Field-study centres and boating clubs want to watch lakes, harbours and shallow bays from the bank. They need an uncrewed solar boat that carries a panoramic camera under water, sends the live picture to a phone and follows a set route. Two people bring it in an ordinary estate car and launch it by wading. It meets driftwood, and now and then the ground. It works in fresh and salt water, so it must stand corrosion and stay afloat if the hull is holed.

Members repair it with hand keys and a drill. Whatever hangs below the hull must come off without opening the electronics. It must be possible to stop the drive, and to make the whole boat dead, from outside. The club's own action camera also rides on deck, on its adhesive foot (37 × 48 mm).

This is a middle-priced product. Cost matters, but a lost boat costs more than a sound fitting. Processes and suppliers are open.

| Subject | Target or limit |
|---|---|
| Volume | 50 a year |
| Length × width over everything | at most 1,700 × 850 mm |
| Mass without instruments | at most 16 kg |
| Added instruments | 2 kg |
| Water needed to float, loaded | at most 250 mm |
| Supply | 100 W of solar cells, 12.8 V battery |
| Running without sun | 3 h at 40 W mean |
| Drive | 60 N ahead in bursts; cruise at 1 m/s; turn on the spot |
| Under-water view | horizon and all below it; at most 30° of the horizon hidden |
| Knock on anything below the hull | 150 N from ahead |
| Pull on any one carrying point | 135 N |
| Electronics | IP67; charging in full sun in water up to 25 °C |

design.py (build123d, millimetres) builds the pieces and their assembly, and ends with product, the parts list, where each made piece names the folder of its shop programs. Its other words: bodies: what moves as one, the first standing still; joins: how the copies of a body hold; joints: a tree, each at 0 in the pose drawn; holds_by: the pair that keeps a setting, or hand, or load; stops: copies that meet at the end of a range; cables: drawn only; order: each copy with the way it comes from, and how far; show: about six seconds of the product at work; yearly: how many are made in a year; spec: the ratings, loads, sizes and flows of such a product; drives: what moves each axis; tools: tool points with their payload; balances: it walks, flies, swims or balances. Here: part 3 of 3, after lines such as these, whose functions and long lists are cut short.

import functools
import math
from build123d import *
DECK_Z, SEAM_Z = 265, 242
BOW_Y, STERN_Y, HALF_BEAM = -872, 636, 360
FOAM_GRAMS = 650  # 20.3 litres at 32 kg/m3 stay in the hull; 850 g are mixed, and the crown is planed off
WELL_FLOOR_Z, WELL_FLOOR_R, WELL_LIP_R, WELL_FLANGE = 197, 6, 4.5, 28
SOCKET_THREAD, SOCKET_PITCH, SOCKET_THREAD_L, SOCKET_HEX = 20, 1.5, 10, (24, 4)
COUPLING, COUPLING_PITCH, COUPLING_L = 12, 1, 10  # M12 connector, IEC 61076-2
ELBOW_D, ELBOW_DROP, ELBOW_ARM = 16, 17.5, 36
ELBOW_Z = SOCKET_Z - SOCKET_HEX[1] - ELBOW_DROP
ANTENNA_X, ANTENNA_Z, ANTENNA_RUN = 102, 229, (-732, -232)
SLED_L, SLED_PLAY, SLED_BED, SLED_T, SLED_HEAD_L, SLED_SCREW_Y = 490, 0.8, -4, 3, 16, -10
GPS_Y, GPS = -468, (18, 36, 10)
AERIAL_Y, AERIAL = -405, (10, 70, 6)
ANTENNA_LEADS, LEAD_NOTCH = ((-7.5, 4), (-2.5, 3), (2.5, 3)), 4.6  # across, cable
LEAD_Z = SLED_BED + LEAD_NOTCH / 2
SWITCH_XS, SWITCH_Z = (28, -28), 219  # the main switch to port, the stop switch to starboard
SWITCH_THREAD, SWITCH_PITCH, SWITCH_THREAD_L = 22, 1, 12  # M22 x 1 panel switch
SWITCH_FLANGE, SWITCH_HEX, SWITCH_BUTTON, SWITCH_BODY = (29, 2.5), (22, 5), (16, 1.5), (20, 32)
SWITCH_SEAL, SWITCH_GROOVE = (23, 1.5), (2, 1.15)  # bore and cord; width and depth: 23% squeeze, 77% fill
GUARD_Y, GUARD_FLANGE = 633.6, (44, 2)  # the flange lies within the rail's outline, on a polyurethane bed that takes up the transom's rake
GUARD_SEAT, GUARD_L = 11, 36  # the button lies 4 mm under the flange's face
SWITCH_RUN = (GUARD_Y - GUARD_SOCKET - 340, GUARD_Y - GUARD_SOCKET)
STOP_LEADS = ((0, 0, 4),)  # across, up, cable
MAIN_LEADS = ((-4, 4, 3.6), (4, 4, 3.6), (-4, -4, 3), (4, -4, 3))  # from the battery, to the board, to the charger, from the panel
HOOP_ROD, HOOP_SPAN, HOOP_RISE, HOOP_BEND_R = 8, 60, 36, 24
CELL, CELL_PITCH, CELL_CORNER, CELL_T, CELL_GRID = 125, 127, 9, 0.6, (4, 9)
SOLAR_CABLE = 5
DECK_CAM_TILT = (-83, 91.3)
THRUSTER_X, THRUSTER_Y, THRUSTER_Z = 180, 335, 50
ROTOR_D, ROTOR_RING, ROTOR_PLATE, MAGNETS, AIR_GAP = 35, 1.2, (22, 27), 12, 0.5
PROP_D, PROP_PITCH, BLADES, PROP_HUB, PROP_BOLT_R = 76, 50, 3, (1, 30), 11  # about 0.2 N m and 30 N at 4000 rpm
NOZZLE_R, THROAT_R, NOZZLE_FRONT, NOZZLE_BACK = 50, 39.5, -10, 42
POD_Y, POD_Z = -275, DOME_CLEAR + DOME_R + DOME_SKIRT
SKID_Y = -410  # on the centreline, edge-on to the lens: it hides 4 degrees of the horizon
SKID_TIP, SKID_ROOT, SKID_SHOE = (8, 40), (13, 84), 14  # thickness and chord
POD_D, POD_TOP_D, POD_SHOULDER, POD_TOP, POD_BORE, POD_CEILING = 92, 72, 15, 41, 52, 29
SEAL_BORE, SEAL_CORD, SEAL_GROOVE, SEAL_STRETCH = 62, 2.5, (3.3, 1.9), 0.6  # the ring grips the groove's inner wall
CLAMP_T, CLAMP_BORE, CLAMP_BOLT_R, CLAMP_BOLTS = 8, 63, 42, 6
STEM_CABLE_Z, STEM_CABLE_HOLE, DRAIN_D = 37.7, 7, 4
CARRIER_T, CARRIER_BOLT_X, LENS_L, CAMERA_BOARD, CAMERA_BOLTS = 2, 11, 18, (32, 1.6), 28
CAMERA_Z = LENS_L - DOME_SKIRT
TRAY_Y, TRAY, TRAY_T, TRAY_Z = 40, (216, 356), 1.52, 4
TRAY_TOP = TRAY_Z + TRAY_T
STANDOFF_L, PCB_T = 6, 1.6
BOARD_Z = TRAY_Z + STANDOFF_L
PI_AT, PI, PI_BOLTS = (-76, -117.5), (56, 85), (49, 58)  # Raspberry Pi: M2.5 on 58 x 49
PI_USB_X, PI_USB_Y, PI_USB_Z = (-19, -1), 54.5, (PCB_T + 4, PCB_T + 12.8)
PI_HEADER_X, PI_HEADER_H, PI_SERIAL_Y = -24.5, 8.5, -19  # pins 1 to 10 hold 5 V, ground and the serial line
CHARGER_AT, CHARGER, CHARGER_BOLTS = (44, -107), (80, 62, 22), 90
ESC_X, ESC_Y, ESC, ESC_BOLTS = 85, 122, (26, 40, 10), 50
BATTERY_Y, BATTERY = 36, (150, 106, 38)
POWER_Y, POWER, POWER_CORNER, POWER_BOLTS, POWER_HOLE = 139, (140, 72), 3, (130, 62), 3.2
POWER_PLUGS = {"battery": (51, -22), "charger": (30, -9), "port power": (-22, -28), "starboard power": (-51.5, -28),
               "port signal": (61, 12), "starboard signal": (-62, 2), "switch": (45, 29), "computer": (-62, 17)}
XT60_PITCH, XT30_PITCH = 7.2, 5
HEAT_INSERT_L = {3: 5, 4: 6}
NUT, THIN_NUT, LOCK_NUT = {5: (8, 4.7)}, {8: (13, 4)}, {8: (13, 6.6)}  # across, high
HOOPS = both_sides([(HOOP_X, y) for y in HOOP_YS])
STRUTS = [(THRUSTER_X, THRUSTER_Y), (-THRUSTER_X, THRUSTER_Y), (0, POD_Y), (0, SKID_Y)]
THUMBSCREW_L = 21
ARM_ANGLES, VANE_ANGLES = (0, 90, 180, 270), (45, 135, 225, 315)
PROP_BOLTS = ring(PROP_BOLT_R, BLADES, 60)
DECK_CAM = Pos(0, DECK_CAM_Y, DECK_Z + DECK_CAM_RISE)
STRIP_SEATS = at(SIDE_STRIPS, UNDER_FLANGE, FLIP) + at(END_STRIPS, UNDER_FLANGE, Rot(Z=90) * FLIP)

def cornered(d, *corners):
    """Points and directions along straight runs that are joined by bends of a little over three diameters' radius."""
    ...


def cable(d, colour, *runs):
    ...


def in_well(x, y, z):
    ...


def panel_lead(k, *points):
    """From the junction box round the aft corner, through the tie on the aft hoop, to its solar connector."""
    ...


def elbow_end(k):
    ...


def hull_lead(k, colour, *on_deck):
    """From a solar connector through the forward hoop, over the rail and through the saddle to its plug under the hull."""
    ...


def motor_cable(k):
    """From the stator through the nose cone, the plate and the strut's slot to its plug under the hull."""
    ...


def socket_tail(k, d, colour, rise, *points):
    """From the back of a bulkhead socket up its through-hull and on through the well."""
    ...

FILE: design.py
def antenna_cable(lead, start_y, *points):
    """From its unit on the sled, through the notch in the sled's head and across the well."""
    across, d = ANTENNA_LEADS[lead]
    x, z = ANTENNA_X + across, ANTENNA_Z + LEAD_Z
    return cable(d, "black", cornered(d, (x, ANTENNA_RUN[1] + start_y, z), (x, ANTENNA_RUN[1] + 20 + 12 * lead, z), *[in_well(*p) for p in points]))


def socket(name, dx=0, dy=0):
    """A plug's place on the power board, in the equipment's frame."""
    return POWER_PLUGS[name][0] + dx, POWER_Y + POWER_PLUGS[name][1] + dy


def wire(d, colour, *points):
    return cable(d, colour, cornered(d, *[in_well(*p) for p in points]))


def to_switch(k, lead, *points):
    """The points of a lead's way through the well, then through the potting and along the k-th switch tube."""
    across, up, _ = lead
    x, z = SWITCH_XS[k] + across, SWITCH_Z + up - WELL_FLOOR_Z
    return *points, *[(x, y - TRAY_Y, z) for y in (SWITCH_RUN[0] - 10, GUARD_Y - GUARD_SEAT - SWITCH_BODY[1])]


def bridge(d, colour, start, z0, end, z1, top):
    """A wire that rises from one terminal, crosses at height top and drops to another."""
    return wire(d, colour, (*start, z0), (*start, top), (*end, top), (*end, z1))


UNDER_HULL = ((353, 221), (326, 194), (298, 179), (262, 168))  # x, z
BOARD_TOP, ESC_TOP, ESC_LEAD_Z = BOARD_Z + PCB_T, TRAY_TOP + ESC[2], TRAY_TOP + 7
HEADER, HEADER_TOP = (PI_AT[0] + PI_HEADER_X, PI_AT[1] + PI_SERIAL_Y), BOARD_TOP + PI_HEADER_H
CHARGER_FRONT, CHARGER_BACK, CHARGER_Z = CHARGER_AT[1] - CHARGER[1] / 2, CHARGER_AT[1] + CHARGER[1] / 2, TRAY_TOP + 9
GPS_PLUG_X, CAMERA_PLUG_X = (PI_AT[0] + x for x in PI_USB_X)
USB_Y, USB_Z = PI_AT[1] + PI_USB_Y + 18, BOARD_Z + PI_USB_Z[1]
POD_CABLE_Z = POD_Z + POD_TOP + STEM_CABLE_Z
POLES = ((-1, "red"), (1, "black"))
XT60_PLUS, XT60_MINUS = (socket("battery", pole * XT60_PITCH / 2) for pole, _ in POLES)
BATTERY_BACK = BATTERY_Y + BATTERY[1] / 2

# Supply rails
#   PV      panel, 18 V 5.6 A: 4 mm2 leads and MC4 pairs to two hull sockets and the charger, the plus by 2.5 mm2 wires through one pole of the main switch.
#           The panel's plus ends in a plug (port, white) and its minus in a socket (starboard, violet); under the hull plus takes pins 1 and 2, minus 3 and 4.
#           Ashore, a mains supply of 18 to 24 V takes the panel's place at the same keyed pair, with the main switch on, and the well stays shut
#   VBAT    battery, 12.8 V 10 Ah with a 30 A protection board: 4 mm2 wires, the plus through the other pole of the main switch, to the board's XT60.
#           With the main switch off, neither battery nor panel reaches board, charger or motors
#   VBUS    behind the 30 A fuse F1, fed also by the charger, 14.4 V 7 A: 2.5 mm2 wires, XT30
#   VMOT    behind relay K1, 12.8 V 22 A peak: a 15 A fuse (F3, F4), an XT30 and 2.5 mm2 wires to each speed controller, which limits at 11 A
#   VFUSED  behind the 3 A fuse F2, from VBAT: the converter U1, and by U3 the +3V3 of the watchdog U2
#   VSW     behind the stop switch: K1's coil alone, so the switch cuts both drives and leaves the computer running
#   +5V     converter U1, 5 V 3 A: the computer, and by its USB the camera, the modem and the GPS receiver.
#           Ten minutes after a stop, at 11.8 V, or at 60 C on its own sensor, U2 has the computer shut down and then turns U1 off
# Loads and inputs
#   port and starboard motor: its speed controller, by a three-core 16 AWG cable and a hull socket; sensorless, no brake
#   speed controllers: servo pulses from U2, by a two-core lead each
#   stop switch: two-core cable to J5; its state and the battery's volts: a divider each to U2
#   U2 to the computer: the header's one serial port, in the six-core 5 V lead
#   panoramic camera: computer, USB by a hull socket; GPS and compass: computer, USB; antenna: modem and computer, a coax each
#   action camera: its own cell
# In full sun about 16 W become heat in the well, and the panel at 82 C adds 7 W through the insulated lid (0.18 W/K). The tray and its six posts
# lead both to the sea at some 0.6 K/W: in water of 27 C the battery reaches about 43 C; its thermistor stops the charge at 45 C
# The thrusters, the pod and the solar leads unplug under the hull. The sockets' tails pass the through-hulls with their keyed plugs on;
# on the power board the leads end at the sockets, without the plugs
# The computer's coax goes to a U.FL socket soldered to the pads beside its own antenna
CABLES = [
    panel_lead(0, (110, 599, 16), (155, 611, 20), (203, 606, 20), (247, 583, 20), (289, 524, 18), (311, 452, 16), (311, 375, 15), (295, 297, 15), (281, 228, 14)),
    panel_lead(1, (-106, 598, 16), (-163, 614, 20), (-212, 613, 20), (-249, 587, 20), (-272, 538, 20), (-279, 455, 19), (-272, 348, 18), (-270, 250, 16)),
    hull_lead(0, "white", (302, -85, 8), (304, -125, 9), (301, -158, 11), (289, -177, 15), (273, -187, 30), (288, -197, 46), (310, -205, 34), (331, -207, 15), (354, -194, 9), (378, -182, 4), (393, -192, -12), (379, -204, -29)),
    hull_lead(1, "violet", (-315, -37, 9), (-302, -94, 10), (-284, -130, 13), (-274, -153, 18), (-284, -172, 23), (-303, -174, 27), (-326, -170, 28), (-350, -165, 16), (-367, -168, -8), (-365, -186, -28)),
    socket_tail(0, 3, "white", 14, *to_switch(0, MAIN_LEADS[3], (118, -215, 8), (118, 192, 8), (32, 192, 8))),
    wire(3, "white", *to_switch(0, MAIN_LEADS[2], (66, CHARGER_FRONT, CHARGER_Z), (66, -160, CHARGER_Z), (113, -160, 8), (113, 186, 8), (24, 186, 8))),
    socket_tail(1, SOLAR_CABLE, "violet", 19, (-52, -175, CHARGER_Z), (26, -175, CHARGER_Z), (26, CHARGER_FRONT, CHARGER_Z)),
    motor_cable(0),
    motor_cable(1),
    *[socket_tail(2 + k, 6, "black", 28, (side * (ESC_X - 3), 165, ESC_LEAD_Z), (side * (ESC_X - 3), ESC_Y + ESC[1] / 2, ESC_LEAD_Z)) for k, side in enumerate((1, -1))],
    cable(4.5, "black", cornered(4.5, (0, POD_Y, POD_Z + CAMERA_Z + CAMERA_BOARD[1] + 4), (0, POD_Y, POD_CABLE_Z), (0, POD_Y + 40, POD_CABLE_Z), (0, POD_Y + 62, ELBOW_Z), elbow_end(4))),
    socket_tail(4, 4.5, "black", USB_Z, (-15, -165, USB_Z), (-15, -27, USB_Z), (CAMERA_PLUG_X, -27, USB_Z), (CAMERA_PLUG_X, USB_Y, USB_Z)),
    antenna_cable(0, GPS_Y + GPS[1] / 2, (20, -235, 40), (-60, -200, 46), (-78, -110, 46.5), (-78, -28, 46.5), (GPS_PLUG_X, -28, USB_Z), (GPS_PLUG_X, USB_Y, USB_Z)),
    antenna_cable(1, AERIAL_Y + AERIAL[1] / 2, (30, -220, 38), (-55, -165, 42), (-87, -110, 42), (-87, -5, 42), (-87, -5, BOARD_Z + PI_USB_Z[0] + 4.5)),
    antenna_cable(2, AERIAL_Y + AERIAL[1] / 2, (40, -205, 34), (-72, -142, 34), (-72, -142, BOARD_TOP)),
    wire(4, "black", *to_switch(1, STOP_LEADS[0], (*socket("switch"), BOARD_TOP), (*socket("switch"), 26), (SWITCH_XS[1], 200, 22))),
    wire(4, "grey", (*socket("computer"), BOARD_TOP), (*socket("computer"), 45), (-108, 125, 45), (-108, -100, 42), (*HEADER, 42), (*HEADER, HEADER_TOP)),
    wire(3.6, "red", *to_switch(0, MAIN_LEADS[0], (38, BATTERY_BACK, 37), (38, 150, 37), (24, 195, 37))),
    wire(3.6, "red", *to_switch(0, MAIN_LEADS[1], (*XT60_PLUS, BOARD_TOP), (*XT60_PLUS, 37), (XT60_PLUS[0], 145, 37), (32, 195, 37))),
    wire(3.6, "black", (XT60_MINUS[0], BATTERY_BACK, 37), (*XT60_MINUS, 37), (*XT60_MINUS, BOARD_TOP)),
    *[wire(3, colour, (64 - 2.5 * pole, CHARGER_BACK, CHARGER_Z), (64 - 2.5 * pole, -60, CHARGER_Z), (85.3 - 1.7 * pole, -30, 31), (85.3 - 1.7 * pole, 97 - 2 * pole, 31),
           (28 - 2 * pole, 97 - 2 * pole, 31), (28 - 2 * pole, 112, 34 + pole), (*socket("charger", dy=pole * XT30_PITCH / 2), 34 + pole), (*socket("charger", dy=pole * XT30_PITCH / 2), BOARD_TOP)) for pole, colour in POLES],
    *[bridge(3, colour, socket(name + " power", dx=-side * pole * XT30_PITCH / 2), BOARD_TOP, (side * (ESC_X - 3 + 2.5 * pole), ESC_Y - 15 - 2 * pole), ESC_TOP, top + 2 * pole)
      for name, side, top in (("port", 1, 44), ("starboard", -1, 34)) for pole, colour in POLES],
    *[bridge(2.5, "white", socket(name + " signal"), BOARD_TOP, (side * (ESC_X - 3), ESC_Y + 15), ESC_TOP, 30) for name, side in (("port", 1), ("starboard", -1))],
]


# ================================================================ product
def copies(name, first, last=None):
    return [f"{name}-{k}" for k in range(first, (last or first) + 1)]


def share(name, k, each):
    """The copies of a piece that belong to the k-th of several like groups."""
    return copies(name, (k - 1) * each + 1, k * each)


def put(names, way=None, travel=30):
    step = {"put": [names] if isinstance(names, str) else names}
    return step | {"from": list(way), "travel": travel} if way else step


def group(name, *steps):
    return {"group": name, "steps": list(steps)}


def joined(names, other, how):
    return [[name, other, how] for name in names]


UP, DOWN, FORE, ASTERN, PORT, STARBOARD = (0, 0, 1), (0, 0, -1), (0, -1, 0), (0, 1, 0), (1, 0, 0), (-1, 0, 0)
SIDES = ((1, "Port"), (2, "Starboard"))
PANEL_PARTS = ["Solar panel-1", "Junction box-1", *copies("Solar wafer", 1, 36), *copies("Bus ribbon", 1, 8), *copies("Eyelet", 1, 6)]
DECK_CAM_PARTS = ["Camera case-1", "Case door-1", "Action camera-1", "Lens frame-1", "Lens window-1", "Case latch-1", "Shutter button-1"]


def thruster_steps(k, side):
    outward = lambda angle: (-math.cos(math.radians(angle)), 0, math.sin(math.radians(angle)))
    return [group(f"nozzle {k}", put(f"Nozzle-{k}"), put(share("Pad insert", k, 4), UP, 10)),
            group(f"strut {k}", put(f"Strut-{k}"), put(share("Strut insert", k, 2), DOWN, 10)),
            group(f"motor {k}", put([f"Stator-{k}", f"Rotor-{k}"]), put(f"Propeller shaft-{k}", ASTERN, 60)),
            group(f"thruster {k}", put(f"Motor base-{k}"), put(f"Sleeve bearing-{2 * k - 1}", FORE, 15), put(f"Sleeve bearing-{2 * k}", ASTERN, 15),
                  put(f"@motor {k}", ASTERN, 60), put(f"Shaft collar-{k}", FORE, 15), put(f"Collar screw, thread lock-{k}", outward(0), 10),
                  put(f"{side} propeller-1", ASTERN, 40), put(share("Hub screw, thread lock", k, 3), ASTERN, 15),
                  put(f"Nose cone-{k}", FORE), put(share("Nose screw", k, 2), FORE, 40), put(f"@nozzle {k}", ASTERN, 60),
                  *[put(name, outward(a), 20) for name, a in zip(share("Arm screw", k, 4), ARM_ANGLES)], put(f"Tail cone-{k}", ASTERN),
                  *[put(name, outward(a), 20) for name, a in zip(share("Vane screw", k, 4), VANE_ANGLES)],
                  put(f"Mounting plate-{k}", UP, 10), put(share("Pad screw, thread lock", k, 4), UP, 20), put(f"Cable grommet-{k}", UP, 15),
                  put(f"@strut {k}", UP), put(share("Plate screw, thread lock", k, 2), DOWN, 20)),
            *under_hull(f"@thruster {k}", k)]


def under_hull(name, k):
    """The steps that screw a thruster, the pod or the skid to the k-th strut hard point."""
    return [put(name, DOWN), put(share("M5 washer", k, 4), DOWN, 10), put(copies("Hull screw", 3 + 4 * k, 6 + 4 * k), DOWN, 20)]


PADS = range(1, len(STRUTS) + 1)
HULL_FITTINGS = copies("Through-hull", 1, 5) + copies("Cooling post", 1, 6)
DECK_POINTS = copies("Round hard point", 1, 6) + copies("Hoop hard point", 1, 4)
BOTTOM_POINTS = copies("Round hard point", 7, 8) + copies("Strut hard point", 1, len(STRUTS))
STRIPS = range(1, len(STRIP_SEATS) + 1)

# The leads of thrusters and pod are drawn through strut and stem on the bench, and get their plugs there
ORDER = [
    *[group(f"strut hard point {k}", put(f"Strut hard point-{k}"), put(copies("Hull insert", 3 + 4 * k, 6 + 4 * k), UP, 20)) for k in PADS],
    *[group(f"hard point {k}", put(f"Round hard point-{k}"), put(f"Hull insert-{k}", DOWN, 20)) for k in range(1, 7)],
    *[group(f"hoop {k}", put(f"Deck hoop-{k}"), put(share("Deck nut", k, 2), DOWN), put(share("M8 washer", k, 2), DOWN)) for k in range(1, 5)],
    put("Bottom skin-1"),
    *[put(f"@strut hard point {k}", UP, 100) for k in PADS], put(copies("Round hard point", 7, 8), UP, 100), put("Ribbed core-1", UP, 100),
    put(HULL_FITTINGS, DOWN, 40), put(copies("Scupper", 1, 2), DOWN, 90),
    *[group(f"backing strip {k}", put(f"Backing strip-{k}"), put(share("Lid insert", k, 2), DOWN, 15)) for k in STRIPS],
    group("liner", put("Well liner-1"), *[put(f"@backing strip {k}", DOWN) for k in STRIPS]),
    put("@liner", UP, 80),
    group("antenna conduit", put("Antenna conduit-1"), put("Conduit cap-1", FORE, 15)),
    {"put": ["@antenna conduit"], "path": [[0, SLED_L + 2, 0], [0, 0, 60]]},
    *[step for k in (1, 2) for step in (group(f"switch tube {k}", put(f"Switch guard-{k}"), put(f"Switch tube-{k}", FORE, 20)), put(f"@switch tube {k}", ASTERN, 370))],
    {"put": ["Foam fill-1"], "in_place": "poured"},
    group("deck", put("Deck skin-1"), *[put(f"@hard point {k}", DOWN) for k in range(1, 7)],
          put(copies("Hoop hard point", 1, 4), DOWN), *[put(f"@hoop {k}", UP) for k in range(1, 5)], put(copies("M8 washer", 9, 16), DOWN, 15), put(copies("Hoop nut", 1, 8), DOWN, 15)),
    put("@deck", UP, 80),
    put("Bay vent-1", UP, 20),  # once its hole is cleared of the ledge's adhesive
    put(copies("Power socket", 1, 4) + ["Data socket-1"], DOWN, 15), put(copies("Cable saddle", 1, 2), DOWN, 10),
    *[step for k, name in ((1, "Main"), (2, "Stop")) for step in (
        group(f"switch {k}", put(f"{name} switch-1"), put(f"Switch seal-{k}", FORE, 40)), put(f"@switch {k}", ASTERN, 50), {"put": [f"{name} tube potting-1"], "in_place": "poured"})],
    *[step for k, side in SIDES for step in thruster_steps(k, side)],
    group("pod", put("Camera body-1"), put("Gland seal-1", UP, 10), put("Cable gland-1", UP, 15), put("Camera carrier-1", DOWN, 40), put(copies("Carrier screw", 1, 2), DOWN, 50), put("Desiccant-1", DOWN, 50),
          put("Panoramic camera-1", DOWN), put(copies("Camera screw", 1, 4), DOWN), put("Dome seal-1", DOWN, 50), put("Dome-1", DOWN, 50), put("Clamp ring-1", DOWN, 70),
          put(copies("Clamp screw", 1, CLAMP_BOLTS), DOWN, 20), put("Pod stem-1", UP), put(copies("Stem screw", 1, 4), UP, 15)),
    *under_hull("@pod", 3), *under_hull("Skid-1", 4),
    put(copies("Power plug", 1, 4) + ["Data plug-1"], DOWN, 15),
    group("tray", put("Tray-1"), put(copies("Computer standoff", 1, 4) + copies("Board standoff", 1, 4) + copies("M3 clinch nut", 1, 6) + copies("M4 clinch nut", 1, 2), DOWN, 10),
          put(["Computer-1", "Power board-1", "Solar charger-1", *copies("Speed controller", 1, 2)], UP), put(copies("Computer screw", 1, 4) + copies("Board screw", 1, 10), UP),
          put("Modem-1", ASTERN, 15), put("Battery cradle-1", UP)),
    put("@tray", UP, 80), put(copies("M4 washer", 17, 22), UP, 70), put(copies("Tray screw", 1, 6), UP, 70), put(["Camera plug-1", "GPS plug-1"], ASTERN, 15),
    group("strap", put("Battery strap-1"), put("Strap pad-1", DOWN, 50)),
    put("Battery-1", UP, 70), put("@strap", UP, 70), put(copies("M4 washer", 23, 24), UP, 70), put(copies("Strap screw", 1, 2), UP, 70),
    group("sled", put("Antenna sled-1"), put(["GPS receiver-1", "Radio antenna-1"], UP)),
    {"put": ["@sled"], "path": [[0, SLED_L + 2, 0], [0, 0, 60]]}, put("Sled screw-1", UP, 20),
    group("lid", put("Lid-1"), put("Lid gasket-1", DOWN, 10), put("Lid insulation-1", DOWN, 15), put("Hull breather-1", UP, 10), put(copies("Panel pad", 1, 2), UP, 10)),
    put("@lid", UP, 20), put(copies("M4 washer", 1, 16), UP, 20), put(copies("Lid screw", 1, 16), UP, 20),
    put(PANEL_PARTS, UP, 50), put(copies("Hull screw", 1, 6), UP, 20),
    *[put([f"Solar plug-{k}", f"Solar socket-{k}"], UP, 40) for k in (1, 2)], {"put": copies("Cable tie", 1, 2), "in_place": "tied"},
    put(["Camera foot-1", "Camera buckle-1", "Hinge nut-1"], UP), put(DECK_CAM_PARTS, UP), put("Thumbscrew-1", PORT),
]

JOINS = [
    ["Deck skin-1", "Bottom skin-1", "glue"], ["Well liner-1", "Deck skin-1", "glue"], ["Bay vent-1", "Deck skin-1", "glue"], ["Camera foot-1", "Deck skin-1", "glue"],
    *joined(["Bottom skin-1", "Deck skin-1", "Well liner-1", *BOTTOM_POINTS, *HULL_FITTINGS], "Ribbed core-1", "glue"),
    *joined(["Bottom skin-1", "Deck skin-1", "Ribbed core-1", "Antenna conduit-1", *copies("Switch guard", 1, 2), *DECK_POINTS], "Foam fill-1", "glue"),
    *joined(DECK_POINTS, "Deck skin-1", "glue"),
    *joined(copies("Backing strip", 1, len(STRIPS)) + HULL_FITTINGS + ["Antenna conduit-1", *copies("Switch tube", 1, 2)], "Well liner-1", "glue"),
    *joined(BOTTOM_POINTS + HULL_FITTINGS + copies("Cable saddle", 1, 2) + copies("Switch guard", 1, 2), "Bottom skin-1", "glue"),
    *[[f"Hull insert-{k}", f"Round hard point-{k}", "press"] for k in range(1, 7)],
    *[pair for k in PADS for pair in joined(copies("Hull insert", 3 + 4 * k, 6 + 4 * k), f"Strut hard point-{k}", "press")],
    *[pair for k in STRIPS for pair in joined(share("Lid insert", k, 2), f"Backing strip-{k}", "press")],
    *[[f"Scupper-{k}", seat, "glue"] for k in (1, 2) for seat in (f"Round hard point-{k + 6}", f"Backing strip-{k}")],
    *[[f"Deck hoop-{k}", f"Hoop hard point-{k}", "glue"] for k in range(1, 5)],  # bedded in sealant; the nuts carry the load
    *[[f"Switch tube-{k}", other, "glue"] for k, name in ((1, "Main"), (2, "Stop")) for other in (f"Switch guard-{k}", f"{name} tube potting-1")],
    *[[f"Cable tie-{k}", f"Deck hoop-{k + 2}", "tie"] for k in (1, 2)],
    ["Conduit cap-1", "Antenna conduit-1", "glue"], *joined(["GPS receiver-1", "Radio antenna-1"], "Antenna sled-1", "glue"),
    *[pair for k in (1, 2) for pair in (
        *joined(share("Sleeve bearing", k, 2), f"Motor base-{k}", "press"), [f"Stator-{k}", f"Motor base-{k}", "glue"], [f"Propeller shaft-{k}", f"Rotor-{k}", "press"],
        *joined(share("Pad insert", k, 4), f"Nozzle-{k}", "press"), *joined(share("Strut insert", k, 2), f"Strut-{k}", "press"))],  # these knurled inserts are melted in
    ["Desiccant-1", "Camera carrier-1", "glue"],
    *joined(copies("Computer standoff", 1, 4) + copies("Board standoff", 1, 4) + copies("M3 clinch nut", 1, 6) + copies("M4 clinch nut", 1, 2), "Tray-1", "press"),
    *joined(["Modem-1", "Camera plug-1", "GPS plug-1"], "Computer-1", "press"),  # plugged in and held by the sockets' springs
    ["Strap pad-1", "Battery strap-1", "glue"], *joined(["Lid gasket-1", "Lid insulation-1", "Hull breather-1", *copies("Panel pad", 1, 2)], "Lid-1", "glue"),
    *joined(["Junction box-1", *copies("Solar wafer", 1, 36)], "Solar panel-1", "glue"),  # the panel's maker laminates the wafers under a clear film
    *[pair for column in range(CELL_GRID[0]) for pair in joined(share("Bus ribbon", column + 1, 2), f"Solar wafer-{column * CELL_GRID[1] + 1}", "glue")],  # and solders the ribbons from wafer to wafer
    *joined(copies("Solar plug", 1, 2) + copies("Solar socket", 1, 2), "Deck skin-1", "rests"),  # each pair is latched together and hangs on its two leads
]


def made(folder, material, finish, **more):
    return {"folder": folder, "material": material, "finish": finish, **more}


def bought(name, material, finish, grams, **more):
    return {"bought": name, "material": material, "finish": finish, "grams": grams, **more}


def stainless(name):
    return {"bought": name, "material": "stainless steel 316", "finish": "stainless steel"}


def thread(male, d, pitch, start, end):
    return {"male": male, "d": d, "pitch": pitch, "from": list(start), "to": list(end)}


ORANGE, BLACK, GREY = "#f2b158 plastic", "black plastic", "grey plastic"
SOLAR_PANEL = "semi-flexible solar panel 100 W 18 V, IP67"
MOTOR = "flooded frameless brushless motor 2814 for sea water, 400 rpm/V, 12 V 130 W, potted stator, canned rotor, sensorless"
MC4 = "MC4 solar connector pair 30 A, IP67"
SOCKET_THREADS = [thread(True, SOCKET_THREAD, SOCKET_PITCH, (0, 0, 0), (0, 0, SOCKET_THREAD_L)), thread(True, COUPLING, COUPLING_PITCH, (0, 0, -SOCKET_HEX[1]), (0, 0, -SOCKET_HEX[1] - COUPLING_L))]
SWITCH_THREADS = [thread(True, SWITCH_THREAD, SWITCH_PITCH, (0, 0, 0), (0, 0, SWITCH_THREAD_L))]
PLUG_THREADS = [thread(False, COUPLING, COUPLING_PITCH, (0, 0, ELBOW_DROP - 1.5), (0, 0, ELBOW_DROP - COUPLING_L))]
DIVE_CAMERA, CAMERA_MOUNT = "action camera in a sealed dive housing", "adhesive action camera mount"

product = {
    "name": "Solar surface camera drone boat",
    "yearly": 50,
    "pieces": {
        "Bottom skin": made("bottom_skin", "ASA", ORANGE),
        "Deck skin": made("deck_skin", "ASA", ORANGE),
        "Well liner": made("well_liner", "ASA", ORANGE),
        "Ribbed core": made("ribbed_core", "foam", "#e8dcb0 plastic"),
        "Round hard point": made("round_hard_point", "phenolic laminate", "brown plastic"),
        "Strut hard point": made("strut_hard_point", "phenolic laminate", "brown plastic"),
        "Hoop hard point": made("hoop_hard_point", "phenolic laminate", "brown plastic"),
        "Backing strip": made("backing_strip", "phenolic laminate", "brown plastic"),
        "Hull insert": made("hull_insert", "stainless steel 316", "stainless steel"),
        "Lid insert": made("lid_insert", "stainless steel 316", "stainless steel"),
        "Scupper": made("scupper", "PVC", GREY),
        "Cooling post": made("cooling_post", "aluminium 6061-T6", "aluminium"),
        "Through-hull": made("through_hull", "PVC", GREY),
        "Antenna conduit": made("antenna_conduit", "PVC", GREY),
        "Conduit cap": made("conduit_cap", "PVC", GREY),
        "Antenna sled": made("antenna_sled", "PA12", BLACK),
        "Switch tube": made("switch_tube", "PVC", GREY),
        "Switch guard": made("switch_guard", "PVC", GREY),
        "Deck hoop": made("deck_hoop", "stainless steel 316", "stainless steel"),
        "Motor base": made("motor_base", "PA12", BLACK),
        "Sleeve bearing": made("sleeve_bearing", "acetal (POM)", BLACK),
        "Propeller shaft": made("propeller_shaft", "stainless steel 316", "stainless steel"),
        "Shaft collar": made("shaft_collar", "stainless steel 316", "stainless steel"),
        "Port propeller": made("port_propeller", "PA12", "#2f6fb5 plastic"),
        "Starboard propeller": made("starboard_propeller", "PA12", "#2f6fb5 plastic"),
        "Nose cone": made("nose_cone", "PA12", BLACK),
        "Tail cone": made("tail_cone", "PA12", BLACK),
        "Nozzle": made("nozzle", "PA12", BLACK),
        "Mounting plate": made("mounting_plate", "acetal (POM)", BLACK),
        "Strut": made("strut", "PA12", BLACK),
        "Pod stem": made("pod_stem", "PA12", BLACK),
        "Camera body": made("camera_body", "acetal (POM)", BLACK),
        "Clamp ring": made("clamp_ring", "acetal (POM)", BLACK),
        "Camera carrier": made("camera_carrier", "PA12", BLACK),
        "Skid": made("skid", "PA12", BLACK),
        "Lid": made("lid", "aluminium 5052-H32", "aluminium"),
        "Lid gasket": made("lid_gasket", "foam", "black rubber"),
        "Lid insulation": made("lid_insulation", "foam", "#c9ccd0 plastic"),
        "Tray": made("tray", "aluminium 5052-H32", "aluminium"),
        "Battery cradle": made("battery_cradle", "PA12", BLACK),
        "Battery strap": made("battery_strap", "aluminium 5052-H32", "aluminium"),
        "Strap pad": made("strap_pad", "foam", "black rubber"),
        "Panel pad": made("panel_pad", "foam", "black rubber"),
        "Power board": made("power_board", "FR4", "green plastic"),

        "Foam fill": bought("two-part closed-cell polyurethane buoyancy foam, 32 kg/m3", "foam", "#e8dcb0 plastic", FOAM_GRAMS),
        **dict.fromkeys(("Main tube potting", "Stop tube potting"), bought("re-enterable polyurethane potting compound", "TPU", "#c9a23a plastic", 8)),
        "Solar panel": bought(SOLAR_PANEL, "PET", "#eef0fb plastic", 1500),
        "Solar wafer": bought(SOLAR_PANEL, "glass", "#474c70 paint", 8),
        "Bus ribbon": bought(SOLAR_PANEL, "copper", "#c9cde6 paint", 4),  # tinned
        "Eyelet": bought(SOLAR_PANEL, "stainless steel 316", "stainless steel", 1),
        "Junction box": bought(SOLAR_PANEL, "PC", BLACK, 60),
        "Solar plug": bought(MC4, "PC", BLACK, 10),
        "Solar socket": bought(MC4, "PC", BLACK, 11),
        "Camera foot": bought(CAMERA_MOUNT, "PC", BLACK, 8),
        "Camera buckle": bought(CAMERA_MOUNT, "PC", BLACK, 10),
        "Hinge nut": bought(CAMERA_MOUNT, "stainless steel 316", "stainless steel", 1.2, threads=[thread(False, 5, 0.8, (0, 0, 0), (0, 0, NUT[5][1]))]),
        "Thumbscrew": bought("action camera thumbscrew M5", "stainless steel 316", BLACK, 10, threads=[thread(True, 5, 0.8, (0, 0, -10), (0, 0, -THUMBSCREW_L))]),
        "Camera case": bought(DIVE_CAMERA, "PC", "clear", 36),
        "Case door": bought(DIVE_CAMERA, "PC", "clear", 18),
        "Action camera": bought(DIVE_CAMERA, "PC", "#4b4340 plastic", 100),
        "Lens frame": bought(DIVE_CAMERA, "PC", BLACK, 4),
        "Lens window": bought(DIVE_CAMERA, "glass", "#54422c paint", 6),
        "Case latch": bought(DIVE_CAMERA, "PC", "#35353f plastic", 7),
        "Shutter button": bought(DIVE_CAMERA, "stainless steel 316", "stainless steel", 2),
        "Stator": bought(MOTOR, "electrical steel M270-35A", "copper", 42),
        "Rotor": bought(MOTOR, "stainless steel 316", "stainless steel", 48,
                        threads=[thread(False, 3, 0.5, (x, y, ROTOR_PLATE[1]), (x, y, ROTOR_PLATE[0])) for x, y in PROP_BOLTS]),
        "Panoramic camera": bought("USB camera module with 360 x 235 degree fisheye lens, 5 V 1.2 W", "FR4", BLACK, 28),
        "Dome": bought("flanged optical dome 60 mm with 30 mm skirt", "acrylic", "clear", 44),
        "Desiccant": bought("silica gel capsule", "PET", "white plastic", 1),
        "Computer": bought("Raspberry Pi 3 computer with Wi-Fi access point, 5 V 4 W", "FR4", "#2a7a3b plastic", 45),
        "Modem": bought("USB 3G modem 5 V 2 W with antenna socket", "ABS", "white plastic", 24),
        **dict.fromkeys(("Camera plug", "GPS plug"), bought("USB A plug", "PVC", BLACK, 5)),
        "Power socket": bought("bulkhead socket M12 L-coded 16 A for immersion, IP68, M20 x 1.5 with O-ring and potted leads", "stainless steel 316", "stainless steel", 36, threads=SOCKET_THREADS),
        "Data socket": bought("bulkhead socket M12 A-coded for immersion, IP68, M20 x 1.5 with O-ring and potted USB lead", "stainless steel 316", "stainless steel", 36, threads=SOCKET_THREADS),
        "Power plug": bought("angled plug M12 L-coded 16 A for immersion, IP68", "PA6", BLACK, 16, threads=PLUG_THREADS),
        "Data plug": bought("angled plug M12 A-coded for immersion, IP68", "PA6", BLACK, 16, threads=PLUG_THREADS),
        "GPS receiver": bought("potted USB GPS receiver with compass and inertial sensor, 5 V 0.3 W, IP67", "ASA", BLACK, 16),
        "Radio antenna": bought("adhesive 3G and Wi-Fi antenna, IP67", "ASA", BLACK, 7),
        "Solar charger": bought("MPPT charge controller 10 A for 12.8 V LiFePO4, with input fuse and reverse-polarity protection", "aluminium 6063-T6", "#27468c paint", 150),
        "Speed controller": bought("reversible sensorless brushless speed controller 30 A, 7 to 26 V, with current limit and stall cut-off, on a heat spreader", "aluminium 6063-T6", "#27468c paint", 30),
        "Battery": bought("LiFePO4 battery 12.8 V 10 Ah with 30 A protection board and thermistor", "PVC", "#2b62b8 plastic", 1150),
        "Main switch": bought("latching main switch M22, two poles of 30 A at 24 V DC, flanged, potted IP68", "stainless steel 316", "black paint", 55, threads=SWITCH_THREADS),
        "Stop switch": bought("latching stop button M22, 24 V 5 A, flanged, potted IP68", "stainless steel 316", "red paint", 45, threads=SWITCH_THREADS),
        "Switch seal": {"bought": "ORING {}x{}".format(*SWITCH_SEAL), "material": "rubber EPDM"},
        "Hull breather": bought("adhesive membrane vent 19 mm, IP68", "PET", "white plastic", 0.1),  # a PTFE film on the polyester backing that carries the adhesive
        "Bay vent": bought("adhesive membrane vent 10 mm, IP68", "PET", "white plastic", 0.1),  # likewise
        "Cable grommet": bought("grommet for 6 mm cable, 9 mm hole, 5 mm plate", "rubber EPDM", "black rubber", 0.5),
        "Gland seal": bought("sealing washer for M12 glands", "rubber EPDM", "black rubber", 0.1),
        "Cable saddle": bought("adhesive cable saddle", "PA6", BLACK, 1.5),
        "Cable tie": bought("cable tie 3.6 mm, UV-stabilised", "PA6", BLACK, 0.4),
        "Cable gland": {"bought": "GLAND M12", "material": "PA6", "finish": BLACK},
        "Dome seal": {"bought": f"ORING {SEAL_BORE}x{SEAL_CORD}", "material": "rubber NBR"},
        "Hull screw": stainless("ISO7380 M5x12"),  # those under water are set in marine sealant, which locks them; the panel's, like the lid's, go in on PTFE paste against galling
        "Hoop nut": stainless("ISO7040 M8"),
        "Deck nut": stainless("ISO4035 M8"),
        "M8 washer": stainless("ISO7089 M8"),
        "M5 washer": stainless("ISO7089 M5"),
        "M4 washer": stainless("ISO7089 M4"),
        "Stem screw": stainless("ISO7380 M4x12"),
        "Plate screw, thread lock": stainless("ISO7380 M4x16"),
        **dict.fromkeys(("Lid screw", "Tray screw", "Strap screw"), stainless("ISO7380 M4x10")),
        **dict.fromkeys(("Hub screw, thread lock", "Carrier screw"), stainless("ISO7380 M3x8")),
        "Board screw": stainless("ISO7380 M3x6"),
        "Clamp screw": stainless("ISO7380 M3x14"),
        "Pad screw, thread lock": stainless("ISO10642 M3x16"),
        "Collar screw, thread lock": stainless("ISO4026 M3x4"),
        "Computer screw": stainless("ISO7045 M2.5x6"),
        **dict.fromkeys(("Arm screw", "Vane screw", "Sled screw"), stainless("TAPPING 2.9x9.5")),
        "Nose screw": stainless("TAPPING 2.9x13"),
        "Camera screw": stainless("TAPPING 2.2x6.5"),
        "Pad insert": stainless(f"INSERT M3x{HEAT_INSERT_L[3]}"),
        "Strut insert": stainless(f"INSERT M4x{HEAT_INSERT_L[4]}"),
        "Computer standoff": stainless(f"STANDOFF M2.5x{STANDOFF_L}"),
        "Board standoff": stainless(f"STANDOFF M3x{STANDOFF_L}"),
        "M3 clinch nut": stainless("CLINCH M3"),
        "M4 clinch nut": stainless("CLINCH M4"),
    },
    "bodies": {
        "hull": ["Bottom skin-1"],
        **{f"{side.lower()} propeller": [f"{side} propeller-1", f"Rotor-{k}", f"Propeller shaft-{k}", f"Shaft collar-{k}", f"Collar screw, thread lock-{k}", *share("Hub screw, thread lock", k, BLADES)] for k, side in SIDES},
        "deck camera": DECK_CAM_PARTS,
    },
    "joins": JOINS,
    "joints": [
        *[{"name": f"{side.lower()} propeller", "type": "hinge", "on": "hull", "moves": f"{side.lower()} propeller", "at": [*STRUTS[k - 1], THRUSTER_Z], "axis": FORE} for k, side in SIDES],
        {"name": "deck camera tilt", "type": "hinge", "on": "hull", "moves": "deck camera", "at": list(DECK_CAM.position), "axis": PORT, "range": DECK_CAM_TILT, "holds_by": ["Camera case-1", "Camera buckle-1"]},
    ],
    "stops": [{"joint": "deck camera tilt", "at": DECK_CAM_TILT[0], "between": ["Case door-1", "Camera buckle-1"]},
              {"joint": "deck camera tilt", "at": DECK_CAM_TILT[1], "between": ["Lens frame-1", "Deck skin-1"]}],
    "drives": [{"joint": f"{side.lower()} propeller", "by": [f"Stator-{k}", f"Rotor-{k}"], "rated": 0.12, "peak": 0.25, "speed": 24000, "brake": False} for k, side in SIDES],
    "tools": [{"on": "Camera body-1", "at": [0, POD_Y, POD_Z + POD_SHOULDER], "payload_kg": 2}],
    "balances": True,
    "cables": CABLES,
    "order": ORDER,
    "show": [
        {"move": {"deck camera tilt": 30}, "seconds": 0.5},
        {"move": {"deck camera tilt": 0}, "seconds": 0.5},
        {"move": {"port propeller": -1440, "starboard propeller": 1440}, "seconds": 2.2, "steady": True},
        {"move": {"port propeller": -360, "starboard propeller": 2520}, "seconds": 1.7, "steady": True},
        {"move": {"port propeller": 360, "starboard propeller": 1800}, "seconds": 1.1, "steady": True},
    ],
    "spec": {"grams": 15400, "size": [2 * HALF_BEAM, STERN_Y - BOW_Y, None], "volts": 12.8, "watts": 40, "run_hours": 3, "ip": 67, "use": "outdoor, wet",
             # Full thrust, the pull on one hoop from above and from the side, and a thruster, the skid or the pod running onto driftwood
             "loads": [*[{"on": f"{side} propeller-1", "newtons": 30, "way": FORE} for _, side in SIDES],
                       {"on": "Deck hoop-1", "newtons": 135, "way": UP, "at": [*HOOPS[0], DECK_Z + HOOP_RISE]},
                       {"on": "Deck hoop-2", "newtons": 135, "way": [-0.82, -0.52, 0.24], "at": [*HOOPS[1], DECK_Z + HOOP_RISE]},
                       {"on": "Skid-1", "newtons": 150, "way": ASTERN, "at": [0, SKID_Y - SKID_TIP[1] / 2, 4]},
                       {"on": "Nozzle-1", "newtons": 150, "way": ASTERN, "at": [THRUSTER_X, THRUSTER_Y + NOZZLE_FRONT, THRUSTER_Z - NOZZLE_R + 4]},
                       {"on": "Camera body-1", "newtons": 150, "way": ASTERN, "at": [0, POD_Y - POD_D / 2, POD_Z + POD_SHOULDER]}]},
}
